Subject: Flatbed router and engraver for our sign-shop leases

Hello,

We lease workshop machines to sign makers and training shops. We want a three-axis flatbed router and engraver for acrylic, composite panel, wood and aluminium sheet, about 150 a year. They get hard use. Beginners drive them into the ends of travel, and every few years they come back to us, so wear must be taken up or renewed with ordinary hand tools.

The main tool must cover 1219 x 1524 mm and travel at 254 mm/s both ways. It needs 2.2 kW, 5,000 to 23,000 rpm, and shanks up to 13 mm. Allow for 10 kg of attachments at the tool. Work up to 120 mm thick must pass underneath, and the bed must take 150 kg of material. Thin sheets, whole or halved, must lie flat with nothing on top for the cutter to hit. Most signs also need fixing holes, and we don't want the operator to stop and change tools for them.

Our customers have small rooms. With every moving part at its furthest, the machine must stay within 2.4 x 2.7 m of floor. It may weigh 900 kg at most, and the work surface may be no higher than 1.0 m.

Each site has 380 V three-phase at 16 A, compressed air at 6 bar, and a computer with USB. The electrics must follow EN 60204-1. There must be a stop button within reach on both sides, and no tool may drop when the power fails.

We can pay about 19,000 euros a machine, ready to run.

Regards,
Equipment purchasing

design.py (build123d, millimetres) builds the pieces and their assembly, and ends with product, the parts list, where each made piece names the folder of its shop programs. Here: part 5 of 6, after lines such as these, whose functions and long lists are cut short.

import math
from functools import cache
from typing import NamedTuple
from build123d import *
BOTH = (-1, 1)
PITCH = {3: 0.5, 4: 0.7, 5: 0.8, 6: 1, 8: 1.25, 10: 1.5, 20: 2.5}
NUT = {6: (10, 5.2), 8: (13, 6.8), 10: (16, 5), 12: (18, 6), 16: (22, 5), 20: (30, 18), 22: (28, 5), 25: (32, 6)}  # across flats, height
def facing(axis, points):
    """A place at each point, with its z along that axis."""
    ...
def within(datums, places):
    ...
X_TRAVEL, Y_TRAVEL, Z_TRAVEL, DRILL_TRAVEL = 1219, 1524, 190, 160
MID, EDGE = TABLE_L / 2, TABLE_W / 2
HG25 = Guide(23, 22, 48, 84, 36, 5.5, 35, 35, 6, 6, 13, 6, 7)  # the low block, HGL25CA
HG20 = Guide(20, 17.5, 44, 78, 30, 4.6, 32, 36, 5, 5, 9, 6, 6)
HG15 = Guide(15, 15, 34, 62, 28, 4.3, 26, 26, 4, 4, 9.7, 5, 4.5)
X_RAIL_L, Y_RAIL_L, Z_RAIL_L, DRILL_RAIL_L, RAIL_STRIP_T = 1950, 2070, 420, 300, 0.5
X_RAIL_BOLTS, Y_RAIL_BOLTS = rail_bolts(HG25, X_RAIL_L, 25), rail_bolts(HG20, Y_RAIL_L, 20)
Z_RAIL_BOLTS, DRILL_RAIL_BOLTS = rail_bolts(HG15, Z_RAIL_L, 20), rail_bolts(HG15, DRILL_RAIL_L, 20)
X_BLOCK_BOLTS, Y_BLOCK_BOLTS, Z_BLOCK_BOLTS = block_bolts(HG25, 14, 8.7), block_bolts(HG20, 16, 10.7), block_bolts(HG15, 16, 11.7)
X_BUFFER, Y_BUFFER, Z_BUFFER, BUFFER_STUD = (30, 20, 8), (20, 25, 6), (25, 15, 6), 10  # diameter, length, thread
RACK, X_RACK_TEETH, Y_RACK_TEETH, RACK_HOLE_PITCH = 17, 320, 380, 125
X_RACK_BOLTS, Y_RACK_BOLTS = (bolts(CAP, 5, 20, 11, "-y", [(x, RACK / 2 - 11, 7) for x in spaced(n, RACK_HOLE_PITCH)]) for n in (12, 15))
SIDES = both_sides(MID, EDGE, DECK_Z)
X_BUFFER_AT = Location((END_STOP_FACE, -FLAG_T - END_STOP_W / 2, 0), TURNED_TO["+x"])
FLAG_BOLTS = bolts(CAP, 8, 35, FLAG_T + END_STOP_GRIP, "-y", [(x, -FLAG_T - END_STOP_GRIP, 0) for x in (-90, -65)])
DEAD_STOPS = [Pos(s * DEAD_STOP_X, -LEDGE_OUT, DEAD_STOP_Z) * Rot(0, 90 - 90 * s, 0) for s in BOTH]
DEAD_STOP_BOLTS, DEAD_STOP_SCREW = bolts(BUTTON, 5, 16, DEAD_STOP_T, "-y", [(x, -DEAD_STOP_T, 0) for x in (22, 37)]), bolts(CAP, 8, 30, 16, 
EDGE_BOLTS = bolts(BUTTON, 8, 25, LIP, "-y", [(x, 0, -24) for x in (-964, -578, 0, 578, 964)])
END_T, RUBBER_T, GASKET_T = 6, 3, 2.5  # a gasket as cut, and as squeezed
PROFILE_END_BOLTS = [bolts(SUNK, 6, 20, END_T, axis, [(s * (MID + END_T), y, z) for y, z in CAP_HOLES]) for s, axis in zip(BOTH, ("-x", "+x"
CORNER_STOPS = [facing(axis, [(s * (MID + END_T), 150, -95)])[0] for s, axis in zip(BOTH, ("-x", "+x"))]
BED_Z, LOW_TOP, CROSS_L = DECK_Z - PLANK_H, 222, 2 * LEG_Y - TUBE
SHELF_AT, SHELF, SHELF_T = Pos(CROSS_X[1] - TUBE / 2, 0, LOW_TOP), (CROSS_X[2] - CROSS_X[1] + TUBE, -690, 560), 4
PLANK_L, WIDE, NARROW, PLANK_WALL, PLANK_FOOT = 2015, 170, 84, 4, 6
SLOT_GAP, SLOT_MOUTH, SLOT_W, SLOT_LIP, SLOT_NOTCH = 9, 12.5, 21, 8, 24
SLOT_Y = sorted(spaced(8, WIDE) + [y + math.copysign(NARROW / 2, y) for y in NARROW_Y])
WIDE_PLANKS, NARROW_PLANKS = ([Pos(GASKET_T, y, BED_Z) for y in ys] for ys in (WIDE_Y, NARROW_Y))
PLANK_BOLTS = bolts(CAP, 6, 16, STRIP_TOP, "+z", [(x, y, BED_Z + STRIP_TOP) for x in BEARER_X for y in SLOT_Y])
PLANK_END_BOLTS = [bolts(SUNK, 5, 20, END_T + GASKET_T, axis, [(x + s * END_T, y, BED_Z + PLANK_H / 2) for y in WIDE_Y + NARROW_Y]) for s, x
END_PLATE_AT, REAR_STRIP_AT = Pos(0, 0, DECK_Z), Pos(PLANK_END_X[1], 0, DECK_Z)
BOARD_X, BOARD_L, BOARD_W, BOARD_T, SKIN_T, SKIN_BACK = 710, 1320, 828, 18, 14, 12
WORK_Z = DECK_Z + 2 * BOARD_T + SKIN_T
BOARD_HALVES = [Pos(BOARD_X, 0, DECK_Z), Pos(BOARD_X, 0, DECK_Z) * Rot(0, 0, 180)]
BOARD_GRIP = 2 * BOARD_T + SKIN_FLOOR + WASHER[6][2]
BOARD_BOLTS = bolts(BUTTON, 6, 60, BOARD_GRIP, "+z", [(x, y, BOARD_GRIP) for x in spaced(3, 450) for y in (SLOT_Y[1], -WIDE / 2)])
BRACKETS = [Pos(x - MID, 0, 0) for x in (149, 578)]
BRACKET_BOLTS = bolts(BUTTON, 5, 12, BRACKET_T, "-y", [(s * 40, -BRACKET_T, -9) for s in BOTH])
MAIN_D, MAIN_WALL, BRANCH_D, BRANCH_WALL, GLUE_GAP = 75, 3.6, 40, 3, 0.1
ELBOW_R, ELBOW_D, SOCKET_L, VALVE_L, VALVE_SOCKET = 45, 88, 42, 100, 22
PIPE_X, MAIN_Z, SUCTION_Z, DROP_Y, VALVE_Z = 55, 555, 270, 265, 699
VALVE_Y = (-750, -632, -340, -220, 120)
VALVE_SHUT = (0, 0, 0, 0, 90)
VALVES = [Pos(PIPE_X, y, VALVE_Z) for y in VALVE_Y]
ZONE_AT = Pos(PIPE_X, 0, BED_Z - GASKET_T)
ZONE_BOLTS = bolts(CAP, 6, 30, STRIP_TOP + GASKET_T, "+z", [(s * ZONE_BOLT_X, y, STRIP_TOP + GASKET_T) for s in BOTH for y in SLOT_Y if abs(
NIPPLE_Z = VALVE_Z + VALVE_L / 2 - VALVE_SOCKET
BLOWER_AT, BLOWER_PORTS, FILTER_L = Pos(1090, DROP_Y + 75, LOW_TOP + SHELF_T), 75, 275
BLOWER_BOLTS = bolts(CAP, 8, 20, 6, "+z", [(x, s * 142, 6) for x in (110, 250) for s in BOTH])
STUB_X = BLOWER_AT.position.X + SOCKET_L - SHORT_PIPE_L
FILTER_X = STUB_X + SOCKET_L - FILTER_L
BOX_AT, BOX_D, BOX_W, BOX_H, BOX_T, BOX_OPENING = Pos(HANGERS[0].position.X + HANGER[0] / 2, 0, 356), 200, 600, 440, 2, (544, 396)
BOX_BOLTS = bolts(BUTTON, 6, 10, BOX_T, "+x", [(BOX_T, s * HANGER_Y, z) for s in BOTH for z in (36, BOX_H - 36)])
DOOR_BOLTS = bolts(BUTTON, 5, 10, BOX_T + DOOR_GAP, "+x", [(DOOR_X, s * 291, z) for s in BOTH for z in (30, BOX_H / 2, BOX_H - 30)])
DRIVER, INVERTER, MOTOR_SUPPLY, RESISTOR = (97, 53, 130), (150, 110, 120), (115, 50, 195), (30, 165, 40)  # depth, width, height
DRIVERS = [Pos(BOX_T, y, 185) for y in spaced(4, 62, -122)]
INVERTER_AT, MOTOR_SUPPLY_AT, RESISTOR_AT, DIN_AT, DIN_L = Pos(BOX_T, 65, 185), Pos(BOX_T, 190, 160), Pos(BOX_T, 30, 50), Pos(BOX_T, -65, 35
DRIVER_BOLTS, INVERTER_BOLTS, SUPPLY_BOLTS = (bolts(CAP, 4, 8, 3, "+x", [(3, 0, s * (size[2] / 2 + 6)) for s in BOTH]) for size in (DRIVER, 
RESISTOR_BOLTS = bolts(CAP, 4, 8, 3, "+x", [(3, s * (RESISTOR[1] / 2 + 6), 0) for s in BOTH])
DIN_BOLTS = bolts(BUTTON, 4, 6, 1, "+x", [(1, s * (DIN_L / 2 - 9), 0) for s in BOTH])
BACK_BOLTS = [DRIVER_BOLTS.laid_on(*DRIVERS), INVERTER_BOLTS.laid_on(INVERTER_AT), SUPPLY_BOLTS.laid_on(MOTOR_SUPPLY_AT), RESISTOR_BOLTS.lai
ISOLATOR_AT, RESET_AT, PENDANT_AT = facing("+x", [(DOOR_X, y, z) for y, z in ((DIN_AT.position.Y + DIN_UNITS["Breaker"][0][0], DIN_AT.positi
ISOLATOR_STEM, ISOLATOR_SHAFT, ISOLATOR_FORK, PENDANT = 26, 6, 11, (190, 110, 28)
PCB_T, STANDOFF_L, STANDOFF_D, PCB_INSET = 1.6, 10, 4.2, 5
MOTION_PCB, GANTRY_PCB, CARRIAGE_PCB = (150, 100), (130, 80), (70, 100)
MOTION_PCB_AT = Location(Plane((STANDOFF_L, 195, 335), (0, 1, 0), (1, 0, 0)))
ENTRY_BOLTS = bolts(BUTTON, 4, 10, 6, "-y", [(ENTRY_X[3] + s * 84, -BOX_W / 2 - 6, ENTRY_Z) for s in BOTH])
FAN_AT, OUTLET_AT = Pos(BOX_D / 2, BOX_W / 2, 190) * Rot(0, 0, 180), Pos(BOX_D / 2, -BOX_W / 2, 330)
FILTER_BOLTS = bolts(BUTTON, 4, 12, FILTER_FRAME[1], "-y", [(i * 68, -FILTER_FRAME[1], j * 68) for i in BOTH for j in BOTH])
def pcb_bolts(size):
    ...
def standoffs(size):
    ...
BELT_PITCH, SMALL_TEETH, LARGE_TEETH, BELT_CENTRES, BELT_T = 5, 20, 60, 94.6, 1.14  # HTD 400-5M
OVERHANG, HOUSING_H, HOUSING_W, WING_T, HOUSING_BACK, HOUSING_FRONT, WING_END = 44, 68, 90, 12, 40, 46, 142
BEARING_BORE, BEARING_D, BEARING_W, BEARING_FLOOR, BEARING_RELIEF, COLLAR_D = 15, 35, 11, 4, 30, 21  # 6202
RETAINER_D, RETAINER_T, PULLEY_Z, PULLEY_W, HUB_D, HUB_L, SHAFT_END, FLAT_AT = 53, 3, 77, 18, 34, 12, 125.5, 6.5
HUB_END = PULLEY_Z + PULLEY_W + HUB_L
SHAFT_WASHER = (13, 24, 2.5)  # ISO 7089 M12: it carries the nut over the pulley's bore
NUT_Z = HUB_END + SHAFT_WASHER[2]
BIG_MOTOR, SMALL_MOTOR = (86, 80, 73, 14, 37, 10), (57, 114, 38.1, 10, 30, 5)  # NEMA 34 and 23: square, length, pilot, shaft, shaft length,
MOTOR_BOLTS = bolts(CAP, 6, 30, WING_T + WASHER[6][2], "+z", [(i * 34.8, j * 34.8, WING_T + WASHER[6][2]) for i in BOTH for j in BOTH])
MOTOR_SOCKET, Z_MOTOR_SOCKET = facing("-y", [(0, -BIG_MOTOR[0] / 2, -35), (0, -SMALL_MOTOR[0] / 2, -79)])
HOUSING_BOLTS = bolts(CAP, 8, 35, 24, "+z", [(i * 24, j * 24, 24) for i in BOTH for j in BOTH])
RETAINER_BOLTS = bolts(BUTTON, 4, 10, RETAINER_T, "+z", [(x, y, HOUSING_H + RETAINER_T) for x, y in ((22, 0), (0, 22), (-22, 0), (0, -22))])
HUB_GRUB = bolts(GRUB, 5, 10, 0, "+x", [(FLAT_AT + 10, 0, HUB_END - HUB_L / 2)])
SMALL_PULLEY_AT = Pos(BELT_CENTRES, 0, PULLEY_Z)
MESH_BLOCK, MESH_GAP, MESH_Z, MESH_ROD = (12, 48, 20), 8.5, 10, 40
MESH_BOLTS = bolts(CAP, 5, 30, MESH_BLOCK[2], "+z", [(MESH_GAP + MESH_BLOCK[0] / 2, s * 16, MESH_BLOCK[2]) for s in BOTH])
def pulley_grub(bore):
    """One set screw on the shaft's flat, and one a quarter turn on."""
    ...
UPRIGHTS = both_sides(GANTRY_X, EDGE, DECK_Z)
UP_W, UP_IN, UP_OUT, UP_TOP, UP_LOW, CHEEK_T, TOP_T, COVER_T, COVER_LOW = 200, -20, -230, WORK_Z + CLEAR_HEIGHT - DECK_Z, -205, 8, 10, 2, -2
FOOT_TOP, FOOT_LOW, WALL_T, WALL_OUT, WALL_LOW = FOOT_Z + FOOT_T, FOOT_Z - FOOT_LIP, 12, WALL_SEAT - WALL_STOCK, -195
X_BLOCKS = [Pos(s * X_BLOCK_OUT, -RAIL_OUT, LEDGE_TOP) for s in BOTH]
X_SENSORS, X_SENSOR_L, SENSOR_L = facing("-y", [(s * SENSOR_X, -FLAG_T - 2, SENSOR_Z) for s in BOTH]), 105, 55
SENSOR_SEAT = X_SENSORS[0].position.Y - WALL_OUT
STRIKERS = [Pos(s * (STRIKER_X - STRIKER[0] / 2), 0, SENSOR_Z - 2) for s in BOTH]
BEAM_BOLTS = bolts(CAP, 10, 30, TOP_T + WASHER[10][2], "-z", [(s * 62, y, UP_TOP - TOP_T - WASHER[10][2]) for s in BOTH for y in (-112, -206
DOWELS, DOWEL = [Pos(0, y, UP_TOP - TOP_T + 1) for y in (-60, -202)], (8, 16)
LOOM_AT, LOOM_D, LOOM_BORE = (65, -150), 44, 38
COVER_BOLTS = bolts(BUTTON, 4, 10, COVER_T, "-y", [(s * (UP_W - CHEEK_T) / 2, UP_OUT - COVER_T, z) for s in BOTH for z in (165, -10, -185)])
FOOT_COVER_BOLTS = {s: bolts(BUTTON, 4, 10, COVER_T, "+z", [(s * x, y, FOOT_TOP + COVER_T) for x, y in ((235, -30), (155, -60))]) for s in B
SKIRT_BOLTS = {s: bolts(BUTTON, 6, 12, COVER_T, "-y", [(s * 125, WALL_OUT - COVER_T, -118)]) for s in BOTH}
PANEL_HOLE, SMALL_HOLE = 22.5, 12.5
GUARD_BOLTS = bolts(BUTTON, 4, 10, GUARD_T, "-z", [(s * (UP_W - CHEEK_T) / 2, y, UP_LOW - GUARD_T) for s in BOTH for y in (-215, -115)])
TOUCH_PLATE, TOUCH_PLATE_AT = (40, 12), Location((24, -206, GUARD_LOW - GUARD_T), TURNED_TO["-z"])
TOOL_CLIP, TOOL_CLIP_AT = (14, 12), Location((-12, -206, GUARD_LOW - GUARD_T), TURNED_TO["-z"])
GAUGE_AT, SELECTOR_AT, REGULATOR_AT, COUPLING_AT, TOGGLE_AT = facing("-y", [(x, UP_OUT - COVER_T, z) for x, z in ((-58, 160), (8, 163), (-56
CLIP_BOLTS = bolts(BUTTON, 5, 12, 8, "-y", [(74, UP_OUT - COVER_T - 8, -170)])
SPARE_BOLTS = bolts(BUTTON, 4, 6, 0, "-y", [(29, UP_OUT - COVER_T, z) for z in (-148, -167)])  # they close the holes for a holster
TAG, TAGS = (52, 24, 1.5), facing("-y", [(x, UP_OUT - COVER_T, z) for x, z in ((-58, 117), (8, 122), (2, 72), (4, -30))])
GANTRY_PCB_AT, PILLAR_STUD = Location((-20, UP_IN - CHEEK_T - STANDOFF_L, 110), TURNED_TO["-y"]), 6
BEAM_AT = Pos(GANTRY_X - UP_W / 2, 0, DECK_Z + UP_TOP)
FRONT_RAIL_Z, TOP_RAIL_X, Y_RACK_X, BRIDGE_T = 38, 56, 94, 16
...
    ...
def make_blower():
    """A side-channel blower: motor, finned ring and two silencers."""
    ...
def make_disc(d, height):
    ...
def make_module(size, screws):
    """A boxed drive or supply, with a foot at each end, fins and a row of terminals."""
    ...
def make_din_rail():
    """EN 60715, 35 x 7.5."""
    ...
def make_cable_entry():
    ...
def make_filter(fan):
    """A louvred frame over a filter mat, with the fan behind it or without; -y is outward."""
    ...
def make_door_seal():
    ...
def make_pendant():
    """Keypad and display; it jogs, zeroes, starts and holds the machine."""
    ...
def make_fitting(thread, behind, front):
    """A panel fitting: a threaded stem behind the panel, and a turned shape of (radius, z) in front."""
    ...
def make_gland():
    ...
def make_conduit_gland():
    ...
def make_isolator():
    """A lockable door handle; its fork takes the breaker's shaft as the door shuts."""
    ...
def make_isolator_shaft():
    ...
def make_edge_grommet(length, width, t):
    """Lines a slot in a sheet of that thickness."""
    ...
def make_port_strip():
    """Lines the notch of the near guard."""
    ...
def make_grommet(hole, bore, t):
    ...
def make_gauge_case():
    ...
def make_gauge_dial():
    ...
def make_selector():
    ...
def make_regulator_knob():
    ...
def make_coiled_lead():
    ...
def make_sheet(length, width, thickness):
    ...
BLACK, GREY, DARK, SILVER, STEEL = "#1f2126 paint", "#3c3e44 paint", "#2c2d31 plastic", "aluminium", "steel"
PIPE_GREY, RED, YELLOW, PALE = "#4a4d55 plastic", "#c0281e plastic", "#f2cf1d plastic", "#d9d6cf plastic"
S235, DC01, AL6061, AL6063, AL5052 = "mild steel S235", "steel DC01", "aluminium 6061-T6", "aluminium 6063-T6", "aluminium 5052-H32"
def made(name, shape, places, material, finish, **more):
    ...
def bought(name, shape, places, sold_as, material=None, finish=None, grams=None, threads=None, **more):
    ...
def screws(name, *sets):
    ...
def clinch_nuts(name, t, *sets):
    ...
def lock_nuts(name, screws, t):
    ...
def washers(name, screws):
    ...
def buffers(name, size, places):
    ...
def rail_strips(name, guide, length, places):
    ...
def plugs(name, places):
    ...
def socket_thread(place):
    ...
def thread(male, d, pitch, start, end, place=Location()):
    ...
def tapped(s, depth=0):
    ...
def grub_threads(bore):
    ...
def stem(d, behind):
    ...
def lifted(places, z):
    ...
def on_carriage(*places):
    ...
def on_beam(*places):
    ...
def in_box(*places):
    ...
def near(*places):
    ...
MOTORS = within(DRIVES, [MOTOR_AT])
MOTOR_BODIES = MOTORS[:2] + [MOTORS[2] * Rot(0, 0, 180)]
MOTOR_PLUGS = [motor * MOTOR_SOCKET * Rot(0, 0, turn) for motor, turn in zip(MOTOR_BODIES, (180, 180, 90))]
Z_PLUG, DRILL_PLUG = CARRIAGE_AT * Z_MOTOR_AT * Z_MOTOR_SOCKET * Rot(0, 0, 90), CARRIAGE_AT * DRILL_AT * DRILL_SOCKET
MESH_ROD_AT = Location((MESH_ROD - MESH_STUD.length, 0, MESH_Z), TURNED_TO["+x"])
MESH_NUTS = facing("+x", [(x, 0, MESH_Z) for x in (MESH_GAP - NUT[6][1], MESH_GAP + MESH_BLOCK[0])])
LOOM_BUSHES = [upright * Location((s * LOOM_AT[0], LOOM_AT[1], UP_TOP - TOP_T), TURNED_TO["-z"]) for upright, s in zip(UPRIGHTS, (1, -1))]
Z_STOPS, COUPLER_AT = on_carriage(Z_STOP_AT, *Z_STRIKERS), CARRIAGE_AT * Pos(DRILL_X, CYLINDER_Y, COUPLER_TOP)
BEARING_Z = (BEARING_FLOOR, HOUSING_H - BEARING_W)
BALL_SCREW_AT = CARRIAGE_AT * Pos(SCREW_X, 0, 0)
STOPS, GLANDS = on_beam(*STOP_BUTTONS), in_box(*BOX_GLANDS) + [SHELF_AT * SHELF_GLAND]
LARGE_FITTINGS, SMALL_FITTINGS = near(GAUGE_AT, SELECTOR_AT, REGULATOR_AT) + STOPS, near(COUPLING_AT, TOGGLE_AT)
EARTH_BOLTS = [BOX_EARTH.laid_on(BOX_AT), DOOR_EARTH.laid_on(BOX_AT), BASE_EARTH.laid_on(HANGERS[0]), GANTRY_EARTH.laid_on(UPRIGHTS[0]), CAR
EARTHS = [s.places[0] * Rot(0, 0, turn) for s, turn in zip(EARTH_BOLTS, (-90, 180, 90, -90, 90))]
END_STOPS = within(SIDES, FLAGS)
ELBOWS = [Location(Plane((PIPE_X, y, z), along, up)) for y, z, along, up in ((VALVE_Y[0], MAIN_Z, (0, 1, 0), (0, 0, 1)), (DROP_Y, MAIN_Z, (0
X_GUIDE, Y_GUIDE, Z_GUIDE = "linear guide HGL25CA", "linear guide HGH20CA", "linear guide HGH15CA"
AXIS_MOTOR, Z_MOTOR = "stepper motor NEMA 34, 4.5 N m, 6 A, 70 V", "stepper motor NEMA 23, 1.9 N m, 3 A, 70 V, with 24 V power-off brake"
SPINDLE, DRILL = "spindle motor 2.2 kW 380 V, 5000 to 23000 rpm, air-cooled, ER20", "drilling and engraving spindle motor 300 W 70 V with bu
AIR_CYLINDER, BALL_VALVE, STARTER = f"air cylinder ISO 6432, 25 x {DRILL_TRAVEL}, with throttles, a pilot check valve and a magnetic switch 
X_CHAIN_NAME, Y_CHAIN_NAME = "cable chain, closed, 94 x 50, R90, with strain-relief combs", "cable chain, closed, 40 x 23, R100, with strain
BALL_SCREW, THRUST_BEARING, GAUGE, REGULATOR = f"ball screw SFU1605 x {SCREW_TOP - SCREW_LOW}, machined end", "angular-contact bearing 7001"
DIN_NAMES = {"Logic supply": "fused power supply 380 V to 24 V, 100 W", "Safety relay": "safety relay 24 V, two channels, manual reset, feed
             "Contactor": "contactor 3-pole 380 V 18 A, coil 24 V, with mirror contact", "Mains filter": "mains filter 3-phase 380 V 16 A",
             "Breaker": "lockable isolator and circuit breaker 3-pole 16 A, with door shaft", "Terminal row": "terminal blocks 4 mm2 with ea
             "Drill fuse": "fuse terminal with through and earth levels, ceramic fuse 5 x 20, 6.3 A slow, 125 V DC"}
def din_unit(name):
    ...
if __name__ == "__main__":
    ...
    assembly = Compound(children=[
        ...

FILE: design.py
        *buffers("X buffer", X_BUFFER, within(END_STOPS, [X_BUFFER_AT])),  # X buffer
        *made("End stop", make_end_stop(), END_STOPS, S235, BLACK),  # End stop
        *made("Limit flag", make_limit_flag(), END_STOPS, S235, BLACK),  # Limit flag
        *screws("Flag screw", FLAG_BOLTS.laid_on(*END_STOPS)),  # Flag screw
        *made("Dead stop", make_dead_stop(), within(SIDES, DEAD_STOPS), S235, "zinc steel"),  # Dead stop
        *screws("Dead stop fixing", DEAD_STOP_BOLTS.laid_on(*within(SIDES, DEAD_STOPS))),  # Dead stop fixing
        *screws("Dead stop screw", DEAD_STOP_SCREW.laid_on(*within(SIDES, DEAD_STOPS))),  # Dead stop screw
        *bought("Dead stop nut", make_nut(8), lifted(DEAD_STOP_SCREW.laid_on(*within(SIDES, DEAD_STOPS)).places, -DEAD_STOP_SCREW.grip), "ISO4032 M8"),  # Dead stop nut
        *made("Wide plank", make_wide_plank(), WIDE_PLANKS, AL6063, SILVER),  # Wide plank
        *made("Narrow plank", make_narrow_plank(), NARROW_PLANKS, AL6063, SILVER),  # Narrow plank
        *made("Edge plank", make_edge_plank(), SIDES, AL6063, SILVER),  # Edge plank
        *made("Clamp strip", make_clamp_strip(), [Pos(0, y, BED_Z + PLANK_FOOT) for y in SLOT_Y], "galvanised steel DX51D", "zinc steel"),  # Clamp strip
        *screws("Plank screw", PLANK_BOLTS),  # Plank screw
        *screws("Edge screw", EDGE_BOLTS.laid_on(*SIDES)),  # Edge screw
        *made("End gasket", make_end_gasket(), [END_PLATE_AT, REAR_STRIP_AT * Pos(-GASKET_T, 0, 0)], "rubber EPDM", "black rubber"),  # End gasket
        *made("End plate", make_end_plate(), [END_PLATE_AT], AL5052, GREY),  # End plate
        *made("Rear strip", make_rear_strip(), [REAR_STRIP_AT], AL5052, GREY),  # Rear strip
        *made("Near profile cap", make_near_profile_cap(), [SIDES[0] * Pos(MID, 0, 0)], AL5052, BLACK),  # Near profile cap
        *made("Far profile cap", make_far_profile_cap(), [SIDES[1] * Pos(-MID, 0, 0)], AL5052, BLACK),  # Far profile cap
        *bought("Corner disc", make_ring(PANEL_HOLE, 66, 1), within(SIDES, CORNER_STOPS), "emergency-stop legend disc 66", "ABS", YELLOW),  # Corner disc
        *bought("Corner button", make_fitting(22, 41, [(14, 0), (14, 18), (20, 22), (20, 34), (17, 38)]), lifted(within(SIDES, CORNER_STOPS), 1), "emergency stop 40, two NC contacts 24 V, panel 22.5, with a sealed back and two cable inlets", "PA6", RED, 60, stem(22, 41)),  # Corner button
        *bought("Corner nut", make_nut(22), lifted(within(SIDES, CORNER_STOPS), -END_T - NUT[22][1]), "panel nut M22 x 1.5", "PA6", DARK, None, [thread(False, 22, 1.5, 0, NUT[22][1])]),  # Corner nut
        *screws("Plank end screw", *PLANK_END_BOLTS),  # Plank end screw
        *screws("Profile end screw", *[s.laid_on(*SIDES) for s in PROFILE_END_BOLTS]),  # Profile end screw
        *made("Base board", make_base_board(), BOARD_HALVES + lifted(BOARD_HALVES, BOARD_T), "MDF", "#8f8a78 paint", inside="MDF"),  # Base board
        *made("Spoilboard", make_spoilboard(), lifted(BOARD_HALVES, 2 * BOARD_T), "MDF", "MDF"),  # Spoilboard
        *washers("Board washer", BOARD_BOLTS.laid_on(*BOARD_HALVES)),  # Board washer
        *screws("Board screw", BOARD_BOLTS.laid_on(*BOARD_HALVES)),  # Board screw
        *bought("T-nut", make_t_nut(), lifted(BOARD_BOLTS.laid_on(*BOARD_HALVES).places, -BOARD_GRIP), "T-slot nut DIN 508 M6 x 12, with a spring ball that keeps its place", STEEL, "blackened steel", None, [thread(False, 6, 1, T_NUT[2] - SLOT_LIP, -T_NUT[2] - SLOT_LIP)]),  # T-nut
        *made("Long edge bracket", make_long_edge_bracket(), [SIDES[0] * BRACKETS[0]], AL5052, SILVER),  # Long edge bracket
        *made("Short edge bracket", make_short_edge_bracket(), [SIDES[0] * BRACKETS[1]], AL5052, SILVER),  # Short edge bracket
        *screws("Bracket screw", BRACKET_BOLTS.laid_on(*within(SIDES[:1], BRACKETS))),  # Bracket screw
        *bought("Backing sheet", make_sheet(1854, 1516, 2), [Pos(92, -690, WORK_Z)], "sign panel, aluminium composite", "HDPE", "#f4efd6 plastic", prop=True),  # Backing sheet
        *bought("Work sheet", make_sheet(1085, 1506, 3), [Pos(95, -684, WORK_Z + 2)], "sign panel, acrylic", "acrylic", "#f5df4e plastic", prop=True),  # Work sheet
        *made("Zone plate", make_zone_plate(), [ZONE_AT], "PVC", PIPE_GREY),  # Zone plate
        *made("Zone gasket", make_zone_gasket(), [ZONE_AT], "rubber EPDM", "black rubber"),  # Zone gasket
        *screws("Zone screw", ZONE_BOLTS.laid_on(ZONE_AT)),  # Zone screw
        *made("Manifold", make_manifold(), facing("+y", [(PIPE_X, VALVE_Y[0] + ELBOW_R, MAIN_Z)]), "PVC", PIPE_GREY),  # Manifold
        *bought("Elbow", make_elbow(), ELBOWS, "PVC elbow 75, 90 degrees", "PVC", PIPE_GREY),  # Elbow
        *bought("Reducer", make_ring(BRANCH_D + GLUE_GAP, MAIN_D, SOCKET_L), lifted(ELBOWS[:1], ELBOW_R), "PVC reducing bush 75 to 40", "PVC", PIPE_GREY),  # Reducer
        *bought("Saddle", make_saddle(), lifted(VALVES[1:], MAIN_Z - VALVE_Z), "PVC saddle tee 75 x 40", "PVC", PIPE_GREY),  # Saddle
        *made("Riser", make_riser(), lifted(VALVES, MAIN_Z + ELBOW_R - VALVE_Z), "PVC", PIPE_GREY),  # Riser
        *bought("Valve body", make_valve_body(), VALVES, BALL_VALVE, "PVC", PIPE_GREY),  # Valve body
        *bought("Valve handle", make_valve_handle(), [at * Rot(a, 0, 0) for at, a in zip(VALVES, VALVE_SHUT)], BALL_VALVE, "PVC", RED),  # Valve handle
        *made("Nipple", make_nipple(), lifted(VALVES, NIPPLE_Z - VALVE_Z), "PVC", PIPE_GREY),  # Nipple
        *made("Short pipe", make_short_pipe(), lifted(ELBOWS[2:], ELBOW_R) + facing("+x", [(STUB_X, DROP_Y, SUCTION_Z)]), "PVC", PIPE_GREY),  # Short pipe
        *made("Suction pipe", make_suction_pipe(), facing("+x", [(PIPE_X + ELBOW_R, DROP_Y, SUCTION_Z)]), "PVC", PIPE_GREY),  # Suction pipe
        *bought("Vacuum filter", make_vacuum_filter(), [Pos(FILTER_X, DROP_Y, SUCTION_Z)], "in-line vacuum filter 75 with gauge and relief valve", "PVC", DARK, 2200),  # Vacuum filter
        *bought("Blower", make_blower(), [BLOWER_AT], "side-channel blower 2.2 kW 380 V, 22 kPa, with silencers and 75 sockets with lip seals", SILVER, "#8d9298 paint", 27000),  # Blower
        *screws("Blower screw", BLOWER_BOLTS.laid_on(BLOWER_AT)),  # Blower screw
        *lock_nuts("Blower nut", BLOWER_BOLTS.laid_on(BLOWER_AT), SHELF_T),  # Blower nut
        *made("Box shell", make_box_shell(), in_box(), DC01, BLACK),  # Box shell
        *made("Box entry side", make_box_entry_side(), in_box(), DC01, BLACK),  # Box entry side
        *made("Box fan side", make_box_fan_side(), in_box(), DC01, BLACK),  # Box fan side
        *made("Box front", make_box_front(), in_box(), DC01, BLACK),  # Box front
        *screws("Box screw", BOX_BOLTS.laid_on(BOX_AT)),  # Box screw
        *clinch_nuts("Front nut", BOX_T, DOOR_BOLTS.laid_on(BOX_AT)),  # Front nut
        *clinch_nuts("Box nut", BOX_T, *[s.laid_on(BOX_AT) for s in BACK_BOLTS]),  # Box nut
        *clinch_nuts("Entry nut", BOX_T, ENTRY_BOLTS.laid_on(BOX_AT), FILTER_BOLTS.laid_on(BOX_AT * OUTLET_AT)),  # Entry nut
        *clinch_nuts("Fan nut", BOX_T, FILTER_BOLTS.laid_on(BOX_AT * FAN_AT)),  # Fan nut
        *clinch_nuts("Earth nut", BOX_T, *EARTH_BOLTS[:2]),  # Earth nut
        *bought("Earth lug", make_earth_lug(), EARTHS, "toothed earth ring terminal M5, 4 mm2", "brass", "chrome"),  # Earth lug
        *screws("Earth screw", *EARTH_BOLTS),  # Earth screw
        *made("Box door", make_box_door(), in_box(), DC01, BLACK),  # Box door
        *bought("Door seal", make_door_seal(), in_box(), "self-adhesive sponge seal 10 x 5, 1900 long", "foam", "black rubber"),  # Door seal
        *made("Door spacer", make_door_spacer(), lifted(DOOR_BOLTS.laid_on(BOX_AT).places, -DOOR_BOLTS.grip), AL6061, SILVER),  # Door spacer
        *screws("Door screw", DOOR_BOLTS.laid_on(BOX_AT)),  # Door screw
        *bought("Pendant", make_pendant(), in_box(PENDANT_AT), "keypad pendant 24 V, RS-485, with display, coiled lead and a pot magnet of 40 N", "ABS", DARK, 450),  # Pendant
        *bought("Isolator", make_isolator(), in_box(ISOLATOR_AT), "lockable door handle for a shaft of 6, panel 22.5", "PA6", RED, 90, stem(22, ISOLATOR_STEM - ISOLATOR_FORK)),  # Isolator
        *bought("Reset button", make_fitting(22, 36, [(14, 0), (14, 8), (11, 8), (11, 11)]), in_box(RESET_AT), "push button 24 V, one NO contact, panel 22.5", "PA6", "blue plastic", 30, stem(22, 36)),  # Reset button
        *bought("Door nut", make_nut(22), lifted(in_box(ISOLATOR_AT, RESET_AT), -BOX_T - NUT[22][1]), "panel nut M22 x 1.5", "PA6", DARK, None, [thread(False, 22, 1.5, 0, NUT[22][1])]),  # Door nut
        *bought("Cable entry", make_cable_entry(), in_box(), "cable entry plate, 7 grommets with strain relief", "PA6", DARK),  # Cable entry
        *screws("Entry screw", ENTRY_BOLTS.laid_on(BOX_AT)),  # Entry screw
        *bought("Gland", make_gland(), GLANDS, "cable gland M16 x 1.5", "PA6", DARK, None, stem(16, 10)),  # Gland
        *bought("Gland nut", make_nut(16), lifted(GLANDS[:-1], -BOX_T - NUT[16][1]) + lifted(GLANDS[-1:], -SHELF_T - NUT[16][1]), "gland lock nut M16 x 1.5", "PA6", DARK, None, [thread(False, 16, 1.5, 0, NUT[16][1])]),  # Gland nut
        *bought("Fan", make_filter(True), in_box(FAN_AT), "filter fan 120, 24 V 5 W, IP54, with louvre and filter mat", "PBT-GF30", DARK, 420),  # Fan
        *bought("Outlet filter", make_filter(False), in_box(OUTLET_AT), "outlet filter 120, IP54, with louvre and filter mat", "PBT-GF30", DARK, 200),  # Outlet filter
        *screws("Fan screw", FILTER_BOLTS.laid_on(*in_box(FAN_AT, OUTLET_AT))),  # Fan screw
        *bought("Stepper driver", make_module(DRIVER, DRIVER_BOLTS), in_box(*DRIVERS), "microstepping driver 80 V 7.2 A", SILVER, DARK, 550),  # Stepper driver
        *bought("Inverter", make_module(INVERTER, INVERTER_BOLTS), in_box(INVERTER_AT), "spindle inverter 2.2 kW 380 V 5.5 A, with heat sink, fan, brake chopper and safe torque off", "ABS", "#5a5e66 plastic", 1600),  # Inverter
        *bought("Motor supply", make_module(MOTOR_SUPPLY, SUPPLY_BOLTS), in_box(MOTOR_SUPPLY_AT), "fused power supply 380 V to 70 V, 1000 W, with soft start", SILVER, SILVER, 1400),  # Motor supply
        *bought("Braking resistor", make_module(RESISTOR, RESISTOR_BOLTS), in_box(RESISTOR_AT), "braking resistor 150 ohm, 200 W, in an aluminium case", SILVER, SILVER, 400),  # Braking resistor
        *screws("Module screw", *[s.laid_on(BOX_AT) for s in BACK_BOLTS[:-1]]),  # Module screw
        *bought("DIN rail", make_din_rail(), in_box(DIN_AT), f"DIN rail 35 x 7.5 x {DIN_L}", STEEL, "zinc steel"),  # DIN rail
        *screws("DIN rail screw", DIN_BOLTS.laid_on(BOX_AT * DIN_AT)),  # DIN rail screw
        *din_unit("Drill fuse"),  # Drill fuse
        *din_unit("Logic supply"),  # Logic supply
        *din_unit("Safety relay"),  # Safety relay
        *din_unit("Contactor"),  # Contactor
        *din_unit("Mains filter"),  # Mains filter
        *din_unit("Breaker"),  # Breaker
        *bought("Isolator shaft", make_isolator_shaft(), in_box(ISOLATOR_AT), DIN_NAMES["Breaker"], STEEL, "zinc steel"),  # Isolator shaft
        *din_unit("Terminal row"),  # Terminal row
        *made("Motion board", make_motion_board(), in_box(MOTION_PCB_AT), "FR4", "green plastic"),  # Motion board
        *bought("Motion standoff", make_ring(3, STANDOFF_D, STANDOFF_L), within(in_box(MOTION_PCB_AT), standoffs(MOTION_PCB)), "STANDOFF M3x10"),  # Motion standoff
        *screws("Motion board screw", pcb_bolts(MOTION_PCB).laid_on(BOX_AT * MOTION_PCB_AT)),  # Motion board screw
        *bought("X fixed anchor", make_link(X_CHAIN, pin=False), [FIXED_ANCHORS["X"] * Pos(-X_CHAIN.pitch, 0, 0)], X_CHAIN_NAME, "PA6", DARK),  # X fixed anchor
        *screws("X fixed anchor screw", anchor_bolts(X_CHAIN, False).laid_on(FIXED_ANCHORS["X"])),  # X fixed anchor screw
        *bought("X chain link", make_link(X_CHAIN), link_places(X_CHAIN), X_CHAIN_NAME, "PA6", "#383a40 plastic"),  # X chain link
        *bought("X moving anchor", make_link(X_CHAIN, socket=False), [MOVING_ANCHORS["X"]], X_CHAIN_NAME, "PA6", DARK),  # X moving anchor
        *screws("X moving anchor screw", anchor_bolts(X_CHAIN, True).laid_on(MOVING_ANCHORS["X"])),  # X moving anchor screw
        *made("X chain bracket", make_x_chain_bracket(), near(), S235, BLACK),  # X chain bracket
        *screws("X chain bracket screw", X_BRACKET_BOLTS.laid_on(UPRIGHTS[0])),  # X chain bracket screw
        *bought("X block", make_guide_block(HG25, X_BLOCK_BOLTS), within(UPRIGHTS, X_BLOCKS), X_GUIDE, STEEL, STEEL, 510, tapped(X_BLOCK_BOLTS, HG25.depth)),  # X block
        *screws("X block screw", X_BLOCK_BOLTS.laid_on(*within(UPRIGHTS, X_BLOCKS))),  # X block screw
        *made("Foot plate", make_foot_plate(), UPRIGHTS, S235, BLACK),  # Foot plate
        *made("Drive wall", make_drive_wall(), UPRIGHTS, S235, BLACK, threads=[thread(False, 12, 1, SENSOR_SEAT - WALL_T, SENSOR_SEAT, at) for at in X_SENSORS]),  # Drive wall
        *made("Striker", make_striker(), within(UPRIGHTS, STRIKERS), S235, BLACK),  # Striker
        *made("Cheek", make_cheek(), within(UPRIGHTS, [Pos(s * (UP_W - CHEEK_T) / 2, 0, 0) for s in BOTH]), S235, BLACK),  # Cheek
        *made("Upright web", make_upright_web(), UPRIGHTS, S235, BLACK),  # Upright web
        *made("Upright top", make_upright_top(), UPRIGHTS, S235, BLACK),  # Upright top
        *made("Left foot cover", make_left_foot_cover(), UPRIGHTS, DC01, BLACK),  # Left foot cover
        *made("Right foot cover", make_right_foot_cover(), UPRIGHTS, DC01, BLACK),  # Right foot cover
        *screws("Foot cover screw", *[s.laid_on(*UPRIGHTS) for s in FOOT_COVER_BOLTS.values()]),  # Foot cover screw
        *screws("Skirt screw", *[s.laid_on(*UPRIGHTS) for s in SKIRT_BOLTS.values()]),  # Skirt screw
        *bought("X switch", make_sensor(X_SENSOR_L), within(UPRIGHTS, X_SENSORS), "inductive switch M12 x 105, range 4, 24 V, PNP", "brass", "chrome", 45, [thread(True, 12, 1, 0, X_SENSOR_L - 8)]),  # X switch
        *bought("X switch nut", make_nut(12), lifted(within(UPRIGHTS, X_SENSORS), SENSOR_SEAT), "ISO4035 M12x1"),  # X switch nut

        *bought("Gantry pillar", make_pillar(), within(near(GANTRY_PCB_AT), standoffs(GANTRY_PCB)), "hexagon pillar M3 x 10, male and female", "brass", "chrome", None, [thread(True, 3, PITCH[3], 0, -PILLAR_STUD), thread(False, 3, PITCH[3], STANDOFF_L, STANDOFF_L - PILLAR_STUD)]),  # Gantry pillar
        *made("Gantry board", make_gantry_board(), near(GANTRY_PCB_AT), "FR4", "green plastic"),  # Gantry board
        *screws("Gantry board screw", pcb_bolts(GANTRY_PCB).laid_on(UPRIGHTS[0] * GANTRY_PCB_AT)),  # Gantry board screw
        *made("Near upright cover", make_near_upright_cover(), UPRIGHTS[:1], DC01, BLACK),  # Near upright cover
        *made("Far upright cover", make_far_upright_cover(), UPRIGHTS[1:], DC01, BLACK),  # Far upright cover
        *screws("Cover screw", COVER_BOLTS.laid_on(*UPRIGHTS)),  # Cover screw
        *made("Near belt guard", make_near_belt_guard(), UPRIGHTS[:1], DC01, BLACK),  # Near belt guard
        *made("Far belt guard", make_far_belt_guard(), UPRIGHTS[1:], DC01, BLACK),  # Far belt guard
        *screws("Guard screw", GUARD_BOLTS.laid_on(*UPRIGHTS)),  # Guard screw
        *made("Near guard back", make_near_guard_back(), UPRIGHTS[:1], DC01, BLACK),  # Near guard back
        *made("Far guard back", make_far_guard_back(), UPRIGHTS[1:], DC01, BLACK),  # Far guard back
        *bought("Guard grommet", make_port_strip(), near(), "self-adhesive edge grommet strip for 1.5 sheet, 110", "rubber", "black rubber"),  # Guard grommet
        *bought("Touch plate", make_disc(*TOUCH_PLATE), near(TOUCH_PLATE_AT), "tool touch plate 40 x 12 with a pot magnet of 20 N", STEEL, "blackened steel", 70),  # Touch plate
        *bought("Tool clip", make_disc(*TOOL_CLIP), near(TOOL_CLIP_AT), "tool contact 14 x 12 with a pot magnet of 10 N, the touch plate's return", STEEL, "chrome", 12),  # Tool clip
        *bought("Gauge", make_gauge_case(), near(GAUGE_AT), GAUGE, STEEL, "blackened steel", 90, stem(22, 22)),  # Gauge
        *bought("Gauge dial", make_gauge_dial(), near(GAUGE_AT), GAUGE, "ABS", "white plastic"),  # Gauge dial
        *bought("Selector", make_selector(), near(SELECTOR_AT), "air selector valve 3/2, panel 22.5", "PA6", "#6c6e74 plastic", 70, stem(22, 24)),  # Selector
        *bought("Regulator", make_fitting(22, 32, [(19, 0), (19, 8), (17, 10), (5, 10), (5, 24)]), near(REGULATOR_AT), REGULATOR, SILVER, SILVER, 90, stem(22, 32)),  # Regulator
        *bought("Regulator knob", make_regulator_knob(), near(REGULATOR_AT), REGULATOR, "ABS", YELLOW, 12),  # Regulator knob
        *bought("Lead gland", make_fitting(12, 12, [(9, 0), (9, 5), (7, 5), (7, 18), (4, 22)]), near(COUPLING_AT), "cord grip M12 x 1", "brass", "chrome", 15, stem(12, 12)),  # Lead gland
        *bought("Toggle", make_fitting(12, 18, [(8, 0), (8, 4), (2.5, 6), (3.5, 28), (2, 30)]), near(TOGGLE_AT), "air release toggle valve, panel 12.5", "brass", "chrome", 25, stem(12, 18)),  # Toggle
        *bought("Coiled lead", make_coiled_lead(), near(), "coiled touch-plate lead with its clip", "TPE", "#4b5262 plastic", 90),  # Coiled lead
        *screws("Clip screw", CLIP_BOLTS.laid_on(UPRIGHTS[0])),  # Clip screw
        *clinch_nuts("Clip nut", COVER_T, CLIP_BOLTS.laid_on(UPRIGHTS[0])),  # Clip nut
        *screws("Spare screw", SPARE_BOLTS.laid_on(UPRIGHTS[0])),  # Spare screw
        *clinch_nuts("Spare nut", COVER_T, SPARE_BOLTS.laid_on(UPRIGHTS[0])),  # Spare nut
        *made("Tag", make_tag(), near(*TAGS), "ABS", YELLOW),  # Tag
        *bought("Panel nut", make_nut(22), lifted(LARGE_FITTINGS, -COVER_T - NUT[22][1]), "panel nut M22 x 1.5", "PA6", DARK, None, [thread(False, 22, 1.5, 0, NUT[22][1])]),  # Panel nut
        *bought("Small panel nut", make_nut(12), lifted(SMALL_FITTINGS, -COVER_T - NUT[12][1]), "ISO4035 M12x1"),  # Small panel nut
        *made("Beam", make_beam(), on_beam(), AL6063, "#2b2e37 paint"),  # Beam
        *screws("Beam screw", BEAM_BOLTS.laid_on(*UPRIGHTS)),  # Beam screw
        *washers("Beam washer", BEAM_BOLTS.laid_on(*UPRIGHTS)),  # Beam washer
        *bought("Loom bush", make_grommet(LOOM_D, LOOM_BORE, TOP_T + FLOOR_PAD), LOOM_BUSHES, f"sleeve grommet {LOOM_BORE} in {LOOM_D}, for a wall of {TOP_T + FLOOR_PAD}", "rubber", "black rubber"),  # Loom bush
        *bought("Beam dowel", make_pin(*DOWEL), near(*DOWELS), "ISO2338 8x16"),  # Beam dowel
        *made("Beam cover", make_beam_cover(), on_beam(*BEAM_ENDS), DC01, BLACK),  # Beam cover
        *screws("Beam cover screw", *[s.laid_on(BEAM_AT) for s in BEAM_COVER_BOLTS]),  # Beam cover screw
        *bought("Stop disc", make_ring(PANEL_HOLE, 66, 1), STOPS, "emergency-stop legend disc 66", "ABS", YELLOW),  # Stop disc
        *bought("Stop button", make_fitting(22, 41, [(14, 0), (14, 18), (20, 22), (20, 34), (17, 38)]), lifted(STOPS, 1), "emergency stop 40, two NC contacts 24 V, panel 22.5", "PA6", RED, 60, stem(22, 41)),  # Stop button
        *bought("Y rail", make_rail(HG20, Y_RAIL_L, Y_RAIL_BOLTS), on_beam(*Y_RAILS), Y_GUIDE, STEEL, "chrome"),  # Y rail
        *screws("Y rail screw", Y_RAIL_BOLTS.laid_on(*on_beam(*Y_RAILS))),  # Y rail screw
        *rail_strips("Y rail strip", HG20, Y_RAIL_L, on_beam(*Y_RAILS)),  # Y rail strip
        *bought("Y rack", make_rack(Y_RACK_TEETH, Y_RACK_BOLTS), on_beam(Y_RACK_AT), "rack module 1.5, 17 x 17 x 1791, hardened and ground", "steel C45", "blackened steel"),  # Y rack
        *screws("Y rack screw", Y_RACK_BOLTS.laid_on(BEAM_AT * Y_RACK_AT)),  # Y rack screw
        *made("Rail end", make_rail_end(), on_beam(*RAIL_ENDS), AL6061, SILVER),  # Rail end
        *screws("Rail end screw", RAIL_END_BOLTS.laid_on(*on_beam(*RAIL_ENDS))),  # Rail end screw
        *made("Stop block", make_stop_block(), on_beam(*STOP_BLOCKS), AL6061, GREY),  # Stop block
        *screws("Stop block screw", STOP_BOLTS.laid_on(*on_beam(*STOP_BLOCKS))),  # Stop block screw
        *buffers("Y buffer", Y_BUFFER, within(on_beam(*STOP_BLOCKS), STOP_BUFFER)),  # Y buffer
        *screws("Y flag", Y_FLAG_BOLTS.laid_on(BEAM_AT)),  # Y flag
        *bought("Y fixed anchor", make_link(Y_CHAIN, pin=False), [FIXED_ANCHORS["Y"] * Pos(-Y_CHAIN.pitch, 0, 0)], Y_CHAIN_NAME, "PA6", DARK),  # Y fixed anchor
        *screws("Y fixed anchor screw", anchor_bolts(Y_CHAIN, False).laid_on(FIXED_ANCHORS["Y"])),  # Y fixed anchor screw
        *bought("Y chain link", make_link(Y_CHAIN), link_places(Y_CHAIN), Y_CHAIN_NAME, "PA6", "#383a40 plastic"),  # Y chain link
        *made("Drive housing", make_drive_housing(), DRIVES, AL6061, SILVER),  # Drive housing
        *screws("Housing screw", HOUSING_BOLTS.laid_on(*DRIVES)),  # Housing screw
        *made("Mesh block", make_mesh_block(), MESHES, AL6061, SILVER),  # Mesh block
        *screws("Mesh block screw", MESH_BOLTS.laid_on(*MESHES)),  # Mesh block screw
        *bought("Mesh rod", make_studding(6, MESH_ROD), within(MESHES, [MESH_ROD_AT]), f"ROD M6x{MESH_ROD}"),  # Mesh rod
        *bought("Mesh nut", make_nut(6), within(MESHES, MESH_NUTS), "ISO4032 M6"),  # Mesh nut
        *bought("Bearing outer ring", make_ring(21.9, BEARING_D, BEARING_W), [d * Pos(0, 0, z) for d in DRIVES for z in BEARING_Z], "BEARING 6202"),  # Bearing outer ring
        *bought("Bearing inner ring", make_inner_ring(), [d * Pos(0, 0, z) for d in DRIVES for z in BEARING_Z], "BEARING 6202"),  # Bearing inner ring
        *made("Outer spacer", make_outer_spacer(), lifted(DRIVES, BEARING_FLOOR + BEARING_W), AL6061, SILVER),  # Outer spacer
        *made("Inner spacer", make_inner_spacer(), lifted(DRIVES, BEARING_FLOOR + BEARING_W), AL6061, SILVER),  # Inner spacer
        *made("Bearing retainer", make_bearing_retainer(), DRIVES, S235, "zinc steel"),  # Bearing retainer
        *screws("Retainer screw", RETAINER_BOLTS.laid_on(*DRIVES)),  # Retainer screw
        *made("Pinion shaft", make_pinion_shaft(), SHAFTS, "alloy steel 42CrMo4", STEEL),  # Pinion shaft
        *made("Pulley spacer", make_pulley_spacer(), lifted(DRIVES, HOUSING_H), AL6061, SILVER),  # Pulley spacer
        *bought("Large pulley", make_large_pulley(), SHAFTS, "timing pulley HTD 60-5M-15, hobbed, no flanges, bore 15 H7, four holes of 15", SILVER, SILVER, None, [thread(False, 5, PITCH[5], 0.5, -9, HUB_GRUB.places[0])]),  # Large pulley
        *screws("Large pulley screw", HUB_GRUB.laid_on(*SHAFTS)),  # Large pulley screw
        *bought("Shaft washer", make_ring(*SHAFT_WASHER), lifted(SHAFTS, HUB_END), "ISO7089 M12", STEEL, "zinc steel"),  # Shaft washer
        *bought("Shaft nut", make_lock_nut(12), lifted(SHAFTS, NUT_Z), "ISO10511 M12x1"),  # Shaft nut
        *bought("Motor body", make_motor_body(BIG_MOTOR, MOTOR_BOLTS, MOTOR_SOCKET), MOTOR_BODIES, AXIS_MOTOR, STEEL, BLACK, 2500, socket_thread(MOTOR_SOCKET)),  # Motor body
        *bought("Motor shaft", make_motor_shaft(BIG_MOTOR), MOTORS, AXIS_MOTOR, STEEL, STEEL),  # Motor shaft
        *screws("Motor screw", MOTOR_BOLTS.laid_on(*MOTORS)),  # Motor screw
        *washers("Motor washer", MOTOR_BOLTS.laid_on(*MOTORS)),  # Motor washer
        *made("Motor nut", make_motor_nut(), MOTOR_BOLTS.laid_on(*MOTORS).behind(BIG_MOTOR[5]), S235, "zinc steel"),  # Motor nut
        *plugs("Motor plug", MOTOR_PLUGS),  # Motor plug
        *bought("Motor pulley", make_small_pulley(BIG_MOTOR[3], PULLEY_W), within(DRIVES, [SMALL_PULLEY_AT]), "timing pulley HTD 20-5M-15, bore 14", SILVER, SILVER, None, grub_threads(BIG_MOTOR[3])),  # Motor pulley
        *screws("Motor pulley screw", pulley_grub(BIG_MOTOR[3]).laid_on(*within(DRIVES, [SMALL_PULLEY_AT]))),  # Motor pulley screw
        *bought("Drive belt", make_belt(LARGE_TEETH, BELT_CENTRES, 15), lifted(DRIVES, PULLEY_Z), "timing belt HTD 400-5M-15, steel-corded urethane", "rubber", "black rubber"),  # Drive belt
        *bought("Y block", make_guide_block(HG20, Y_BLOCK_BOLTS), on_carriage(*Y_BLOCKS), Y_GUIDE, STEEL, STEEL, 300, tapped(Y_BLOCK_BOLTS, HG20.depth)),  # Y block
        *screws("Y block screw", Y_BLOCK_BOLTS.laid_on(*on_carriage(*Y_BLOCKS))),  # Y block screw
        *made("Carriage plate", make_carriage_plate(), on_carriage(), AL6061, BLACK, threads=[thread(False, 12, 1, 0, -PLATE_T, Z_SENSOR_AT * Pos(0, 0, -Z_SENSOR_AT.position.X))]),  # Carriage plate
        *screws("Plate spare screw", PLATE_SPARE_BOLT.laid_on(CARRIAGE_AT)),  # Plate spare screw
        *made("Bridge", make_bridge(), on_carriage(), AL6061, BLACK, threads=[thread(False, 12, 1, 0, BRIDGE_T, Pos(at.position.X, at.position.Y, 0)) for at in Y_SENSORS]),  # Bridge
        *screws("Bridge screw", BRIDGE_BOLTS.laid_on(CARRIAGE_AT)),  # Bridge screw
        *bought("Y switch", make_sensor(SENSOR_L), on_carriage(*Y_SENSORS), "inductive switch M12 x 55, range 4, 24 V, PNP", "brass", "chrome", 30, [thread(True, 12, 1, 0, SENSOR_L - 8)]),  # Y switch
        *bought("Y switch nut", make_nut(12), lifted(on_carriage(*Y_SENSORS), BRIDGE_T - Y_SENSORS[0].position.Z), "ISO4035 M12x1"),  # Y switch nut
        *bought("Z switch", make_sensor(SENSOR_L), on_carriage(Z_SENSOR_AT), "inductive switch M12 x 55, flush, range 4, 24 V, PNP", "brass", "chrome", 30, [thread(True, 12, 1, 0, SENSOR_L - 8)]),  # Z switch
        *bought("Z switch nut", make_nut(12), lifted(on_carriage(Z_SENSOR_AT), -Z_SENSOR_AT.position.X), "ISO4035 M12x1"),  # Z switch nut
        *made("Near carriage side", make_near_carriage_side(), on_carriage(), AL5052, GREY),  # Near carriage side
        *made("Far carriage side", make_far_carriage_side(), on_carriage(), AL5052, GREY),  # Far carriage side
        *screws("Side screw", *[s.laid_on(CARRIAGE_AT) for s in SIDE_BOLTS.values()]),  # Side screw
        *bought("Grommet", make_grommet(SMALL_HOLE, 6.2, SIDE_T), on_carriage(*GROMMETS), "grommet 6 in 12.5", "rubber", "black rubber"),  # Grommet
        *bought("Drill grommet", make_edge_grommet(*DRILL_PORT, SIDE_T), on_carriage(DRILL_PORT_AT), "oval grommet 42 x 24", "rubber", "black rubber"),  # Drill grommet
        *bought("Mist tank", make_mist_tank(), on_carriage(TANK_AT), "mist lubricator 0.15 L with needle valve and two outlets", "PA6", PALE, 280),  # Mist tank
        *screws("Tank screw", TANK_BOLTS.laid_on(CARRIAGE_AT * TANK_AT)),  # Tank screw
        *made("Tie bar", make_tie_bar(), on_carriage(*TIES), AL6061, SILVER),  # Tie bar
        *screws("Tie screw", *[s.laid_on(*on_carriage(*TIES)) for s in TIE_END_BOLTS.values()]),  # Tie screw
        *made("Hood", make_hood(), on_carriage(), AL5052, GREY),  # Hood
        *made("Hood front", make_hood_front(), on_carriage(), AL5052, GREY),  # Hood front
        *bought("Conduit gland", make_conduit_gland(), on_carriage(CONDUIT_GLAND), "conduit gland M25 x 1.5", "PA6", DARK, None, stem(CONDUIT_THREAD, 10)),  # Conduit gland
        *bought("Conduit nut", make_nut(25), lifted(on_carriage(CONDUIT_GLAND), -HOOD_T - NUT[25][1]), "gland lock nut M25 x 1.5", "PA6", DARK, None, [thread(False, 25, 1.5, 0, NUT[25][1])]),  # Conduit nut
        *screws("Hood screw", HOOD_BOLTS.laid_on(*on_carriage(*TIES))),  # Hood screw
        *made("Y chain bracket", make_y_chain_bracket(), on_carriage(), S235, BLACK),  # Y chain bracket
        *screws("Y chain bracket screw", Y_BRACKET_BOLTS.laid_on(CARRIAGE_AT)),  # Y chain bracket screw
        *bought("Y moving anchor", make_link(Y_CHAIN, socket=False), [MOVING_ANCHORS["Y"]], Y_CHAIN_NAME, "PA6", DARK),  # Y moving anchor
        *screws("Y moving anchor screw", anchor_bolts(Y_CHAIN, True).laid_on(MOVING_ANCHORS["Y"])),  # Y moving anchor screw
        *made("Carriage board", make_carriage_board(), on_carriage(CARRIAGE_PCB_AT), "FR4", "green plastic"),  # Carriage board
        *bought("Carriage standoff", make_ring(3, STANDOFF_D, STANDOFF_L), within(on_carriage(CARRIAGE_PCB_AT), standoffs(CARRIAGE_PCB)), "STANDOFF M3x10"),  # Carriage standoff
        *screws("Carriage board screw", pcb_bolts(CARRIAGE_PCB).laid_on(CARRIAGE_AT * CARRIAGE_PCB_AT)),  # Carriage board screw
        *bought("Air valve", make_solenoid_valve(), on_carriage(OVAL_AT, AIR_VALVE_AT), "solenoid air valve 5/2, 24 V 3 W", SILVER, SILVER, 110),  # Air valve
        *screws("Air valve screw", AIR_VALVE_BOLTS.laid_on(*on_carriage(OVAL_AT, AIR_VALVE_AT))),  # Air valve screw
        *made("Valve cover", make_valve_cover(), on_carriage(OVAL_AT), "PA12", "#8e3a4c paint"),  # Valve cover
        *screws("Valve cover screw", OVAL_BOLTS.laid_on(CARRIAGE_AT * OVAL_AT)),  # Valve cover screw
        *screws("Valve cover face screw", OVAL_FACE_BOLTS.laid_on(CARRIAGE_AT * OVAL_AT)),  # Valve cover face screw
        *bought("Near nozzle", make_nozzle(NOZZLE_PATHS[0]), on_carriage(NOZZLES[0]), "mist nozzle with jointed hose, 400", "acetal (POM)", "#9c9fa3 plastic"),  # Near nozzle
        *bought("Far nozzle", make_nozzle(NOZZLE_PATHS[1]), on_carriage(NOZZLES[1]), "mist nozzle with jointed hose, 300", "acetal (POM)", "#9c9fa3 plastic"),  # Far nozzle
        *screws("Nozzle screw", NOZZLE_BOLTS.laid_on(*on_carriage(*NOZZLES))),  # Nozzle screw
        *bought("Z rail", make_rail(HG15, Z_RAIL_L, Z_RAIL_BOLTS), on_carriage(*Z_RAILS), Z_GUIDE, STEEL, "chrome"),  # Z rail
        *screws("Z rail screw", Z_RAIL_BOLTS.laid_on(*on_carriage(*Z_RAILS))),  # Z rail screw
        *rail_strips("Z rail strip", HG15, Z_RAIL_L, on_carriage(*Z_RAILS)),  # Z rail strip
        *buffers("Z buffer", Z_BUFFER, within(Z_STOPS[:1], Z_BUFFERS)),  # Z buffer
        *made("Z bearing housing", make_z_bearing_housing(), on_carriage(), AL6061, BLACK),  # Z bearing housing
        *screws("Z housing screw", Z_HOUSING_BOLTS.laid_on(CARRIAGE_AT)),  # Z housing screw
        *bought("Thrust outer ring", make_ring(22, *THRUST[1:]), [BALL_SCREW_AT * Pos(0, 0, THRUST_Z + k * THRUST[2]) for k in (0, 1)], THRUST_BEARING, STEEL, STEEL),  # Thrust outer ring
        *bought("Thrust inner ring", make_ring(THRUST[0], 21.6, THRUST[2]), [BALL_SCREW_AT * Pos(0, 0, THRUST_Z + k * THRUST[2]) for k in (0, 1)], THRUST_BEARING, STEEL, STEEL),  # Thrust inner ring
        *made("Z motor plate", make_z_motor_plate(), on_carriage(), AL6061, BLACK),  # Z motor plate
        *screws("Z plate screw", Z_PLATE_BOLTS.laid_on(CARRIAGE_AT)),  # Z plate screw
        *bought("Ball screw", make_ball_screw(), [BALL_SCREW_AT], BALL_SCREW, STEEL, STEEL, None, [thread(True, 12, 1, Z_HOUSING_Z[1] + 5, SCREW_THREAD_END)]),  # Ball screw
        *made("Z collar", make_z_collar(), lifted([BALL_SCREW_AT], Z_HOUSING_Z[1] + THRUST_NIP), "steel C45", "blackened steel"),  # Z collar
        *bought("Z screw nut", make_bearing_nut(), lifted([BALL_SCREW_AT], Z_HOUSING_Z[1] + THRUST_NIP + Z_COLLAR[2]), "bearing lock nut RN12, M12 x 1", STEEL, "blackened steel", None, [thread(False, 12, 1, 0, Z_NUT_H)]),  # Z screw nut
        *bought("Z screw pulley", make_screw_pulley(), on_carriage(SCREW_PULLEY_AT), "timing pulley HTD 20-5M, 14 wide, no flanges, bore 10", SILVER, BLACK, None, [thread(False, 4, PITCH[4], 2, -6, at) for at in SCREW_PULLEY_GRUB.places]),  # Z screw pulley
        *screws("Z screw pulley screw", SCREW_PULLEY_GRUB.laid_on(CARRIAGE_AT * SCREW_PULLEY_AT)),  # Z screw pulley screw
        *bought("Z motor body", make_motor_body(SMALL_MOTOR, Z_MOTOR_BOLTS, Z_MOTOR_SOCKET), on_carriage(Z_MOTOR_AT), Z_MOTOR, STEEL, BLACK, 1550, socket_thread(Z_MOTOR_SOCKET)),  # Z motor body
        *plugs("Z motor plug", [Z_PLUG]),  # Z motor plug
        *bought("Z motor shaft", make_motor_shaft(SMALL_MOTOR), on_carriage(Z_MOTOR_AT * Rot(0, 0, 90)), Z_MOTOR, STEEL, STEEL),  # Z motor shaft
        *screws("Z motor screw", Z_MOTOR_BOLTS.laid_on(CARRIAGE_AT * Z_MOTOR_AT)),  # Z motor screw
        *washers("Z motor washer", Z_MOTOR_BOLTS.laid_on(CARRIAGE_AT * Z_MOTOR_AT)),  # Z motor washer
        *lock_nuts("Z motor nut", Z_MOTOR_BOLTS.laid_on(CARRIAGE_AT * Z_MOTOR_AT), SMALL_MOTOR[5]),  # Z motor nut
        *bought("Z pulley", make_small_pulley(SMALL_MOTOR[3], Z_PULLEY_W), on_carriage(Z_PULLEY_AT), "timing pulley HTD 20-5M-9, bore 10", SILVER, BLACK, None, grub_threads(SMALL_MOTOR[3])),  # Z pulley
        *screws("Z pulley screw", pulley_grub(SMALL_MOTOR[3]).laid_on(CARRIAGE_AT * Z_PULLEY_AT)),  # Z pulley screw
        *bought("Z belt", make_belt(SMALL_TEETH, Z_CENTRES, 9), lifted([BALL_SCREW_AT], Z_PULLEY_Z), "timing belt HTD 250-5M-9", "rubber", "black rubber"),  # Z belt
        *made("Z belt guard", make_z_belt_guard(), on_carriage(), "PA12", DARK),  # Z belt guard
        *screws("Z guard screw", Z_GUARD_BOLTS.laid_on(CARRIAGE_AT)),  # Z guard screw
        *made("Drill bracket", make_drill_bracket(), on_carriage(), AL6061, BLACK),  # Drill bracket
        *screws("Drill bracket screw", DRILL_BRACKET_BOLTS.laid_on(CARRIAGE_AT)),  # Drill bracket screw
        *made("Drill guide", make_drill_guide(), on_carriage(), AL6061, BLACK),  # Drill guide
        *screws("Drill guide screw", GUIDE_BOLTS.laid_on(CARRIAGE_AT)),  # Drill guide screw
        *bought("Drill rail", make_rail(HG15, DRILL_RAIL_L, DRILL_RAIL_BOLTS), on_carriage(DRILL_RAIL_AT), Z_GUIDE, STEEL, "chrome"),  # Drill rail
        *screws("Drill rail screw", DRILL_RAIL_BOLTS.laid_on(CARRIAGE_AT * DRILL_RAIL_AT)),  # Drill rail screw
        *rail_strips("Drill rail strip", HG15, DRILL_RAIL_L, on_carriage(DRILL_RAIL_AT)),  # Drill rail strip

        *bought("Cylinder", make_cylinder(), on_carriage(CYLINDER_AT), AIR_CYLINDER, "stainless steel 304", "chrome", 320, stem(22, 22)),  # Cylinder
        *bought("Drill switch", make_cylinder_switch(), on_carriage(CYLINDER_AT), AIR_CYLINDER, "PA6", DARK, 15),  # Drill switch
        *made("Hose arm block", make_hose_arm_block(), on_carriage(ARM_AT), AL6061, SILVER, threads=[thread(False, ARM_D, PITCH[ARM_D], -ARM_L, ARM_BLOCK[1] - ARM_L, ARM_ROD_AT)]),  # Hose arm block
        *screws("Hose arm screw", ARM_BOLTS.laid_on(CARRIAGE_AT * ARM_AT)),  # Hose arm screw
        *bought("Hose arm", make_studding(ARM_D, ARM_L), on_carriage(ARM_AT * ARM_ROD_AT), f"threaded rod M10 x {ARM_L}, grade 10.9", STEEL, STEEL, None, [thread(True, ARM_D, PITCH[ARM_D], 0, -ARM_L)]),  # Hose arm
        *bought("Hose arm nut", make_nut(ARM_D), lifted(on_carriage(ARM_AT * ARM_ROD_AT), ARM_BLOCK[1] - ARM_L), "ISO4035 M10"),  # Hose arm nut
        *made("Z stop", make_z_stop(), Z_STOPS, AL6061, SILVER),  # Z stop
        *screws("Z stop screw", Z_STOP_BOLTS.laid_on(*Z_STOPS)),  # Z stop screw
        *bought("Z block", make_guide_block(HG15, Z_BLOCK_BOLTS), on_carriage(*Z_BLOCKS), Z_GUIDE, STEEL, STEEL, 180, tapped(Z_BLOCK_BOLTS, HG15.depth)),  # Z block
        *screws("Z block screw", Z_BLOCK_BOLTS.laid_on(*on_carriage(*Z_BLOCKS))),  # Z block screw
        *made("Slide plate", make_slide_plate(), on_carriage(), AL6061, SILVER),  # Slide plate
        *screws("Z flag", Z_FLAG_BOLTS.laid_on(CARRIAGE_AT)),  # Z flag
        *bought("Ball nut", make_ball_nut(), [BALL_SCREW_AT], BALL_SCREW, STEEL, STEEL),  # Ball nut
        *screws("Ball nut screw", NUT_BOLTS.laid_on(CARRIAGE_AT)),  # Ball nut screw
        *made("Nut block", make_nut_block(), on_carriage(), AL6061, SILVER),  # Nut block
        *screws("Nut block screw", NUT_BLOCK_BOLTS.laid_on(CARRIAGE_AT)),  # Nut block screw
        *made("Spindle plate", make_spindle_plate(), on_carriage(), AL6061, SILVER),  # Spindle plate
        *screws("Spindle plate screw", MOUNT_BOLTS.laid_on(CARRIAGE_AT)),  # Spindle plate screw
        *washers("Spindle plate washer", MOUNT_BOLTS.laid_on(CARRIAGE_AT)),  # Spindle plate washer
        *made("Adjuster block", make_adjuster_block(), on_carriage(), AL6061, SILVER),  # Adjuster block
        *screws("Adjuster screw", ADJUSTER_BOLTS.laid_on(CARRIAGE_AT)),  # Adjuster screw
        *bought("Adjuster rod", make_studding(8, ADJUSTER_ROD[1]), on_carriage(Pos(ADJUSTER_X, 0, ADJUSTER_ROD[0])), f"ROD M8x{ADJUSTER_ROD[1]}"),  # Adjuster rod
        *bought("Adjuster nut", make_nut(8), on_carriage(*[Pos(ADJUSTER_X, 0, z) for z in (SLIDE_Z[1] - ADJUSTER[2] - NUT[8][1], SLIDE_Z[1])]), "ISO4032 M8"),  # Adjuster nut
        *bought("Hose post", make_pin(*POST), on_carriage(POST_AT), "ISO2338 8x70"),  # Hose post
        *bought("Spindle body", make_spindle_body(), on_carriage(), SPINDLE, SILVER, "#30323a paint", 8000, tapped(SPINDLE_BOLTS)),  # Spindle body
        *bought("Spindle nose", make_spindle_nose(), on_carriage(SPINDLE_AT), SPINDLE, SILVER, SILVER, 250),  # Spindle nose
        *screws("Spindle screw", SPINDLE_BOLTS.laid_on(CARRIAGE_AT)),  # Spindle screw
        *bought("Spindle shaft", make_spindle_shaft(), on_carriage(SPINDLE_AT), SPINDLE, STEEL, STEEL),  # Spindle shaft
        *bought("Cutter", make_cutter(TIP_Z, COLLET_Z[0] + 21), on_carriage(SPINDLE_AT), "carbide engraving cutter, shank 4", STEEL, STEEL),  # Cutter
        *bought("Piston rod", make_piston_rod(), on_carriage(CYLINDER_AT), AIR_CYLINDER, "stainless steel 304", "chrome", 160, [thread(True, 10, ROD_PITCH, ROD_END, ROD_END + ROD_THREAD)]),  # Piston rod
        *bought("Rod nut", make_nut(10), [COUPLER_AT], "ISO4035 M10x1.25"),  # Rod nut
        *bought("Coupler", make_coupler(), [COUPLER_AT], "self-aligning rod coupler M10 x 1.25", STEEL, "zinc steel", 190, [thread(False, 10, ROD_PITCH, 0, -COUPLER_GRIP - 3), thread(True, 10, ROD_PITCH, -COUPLER[1], -COUPLER[1] - COUPLER[2])]),  # Coupler
        *bought("Coupler nut", make_nut(10), on_carriage(Pos(DRILL_X, CYLINDER_Y, DRILL_Z[0])), "ISO4035 M10x1.25"),  # Coupler nut
        *made("Feed lug", make_feed_lug(), on_carriage(), AL6061, BLACK, threads=[thread(False, 10, ROD_PITCH, CARRIER_Z, DRILL_Z[0], Pos(DRILL_X, CYLINDER_Y, 0))]),  # Feed lug
        *screws("Feed lug screw", FEED_LUG_BOLTS.laid_on(CARRIAGE_AT)),  # Feed lug screw
        *bought("Stop rod", make_studding(*STOP_ROD), on_carriage(Pos(DRILL_X, STOP_ROD_Y, CARRIER_Z + 1 + STOP_ROD[1])), f"ROD M{STOP_ROD[0]}x{STOP_ROD[1]}"),  # Stop rod
        *bought("Stop nut", make_nut(12), on_carriage(*[STOP_ROD_AT * Pos(0, 0, DRILL_TRAVEL + k * NUT[12][1]) for k in (0, 1)]), "ISO4035 M12"),  # Stop nut
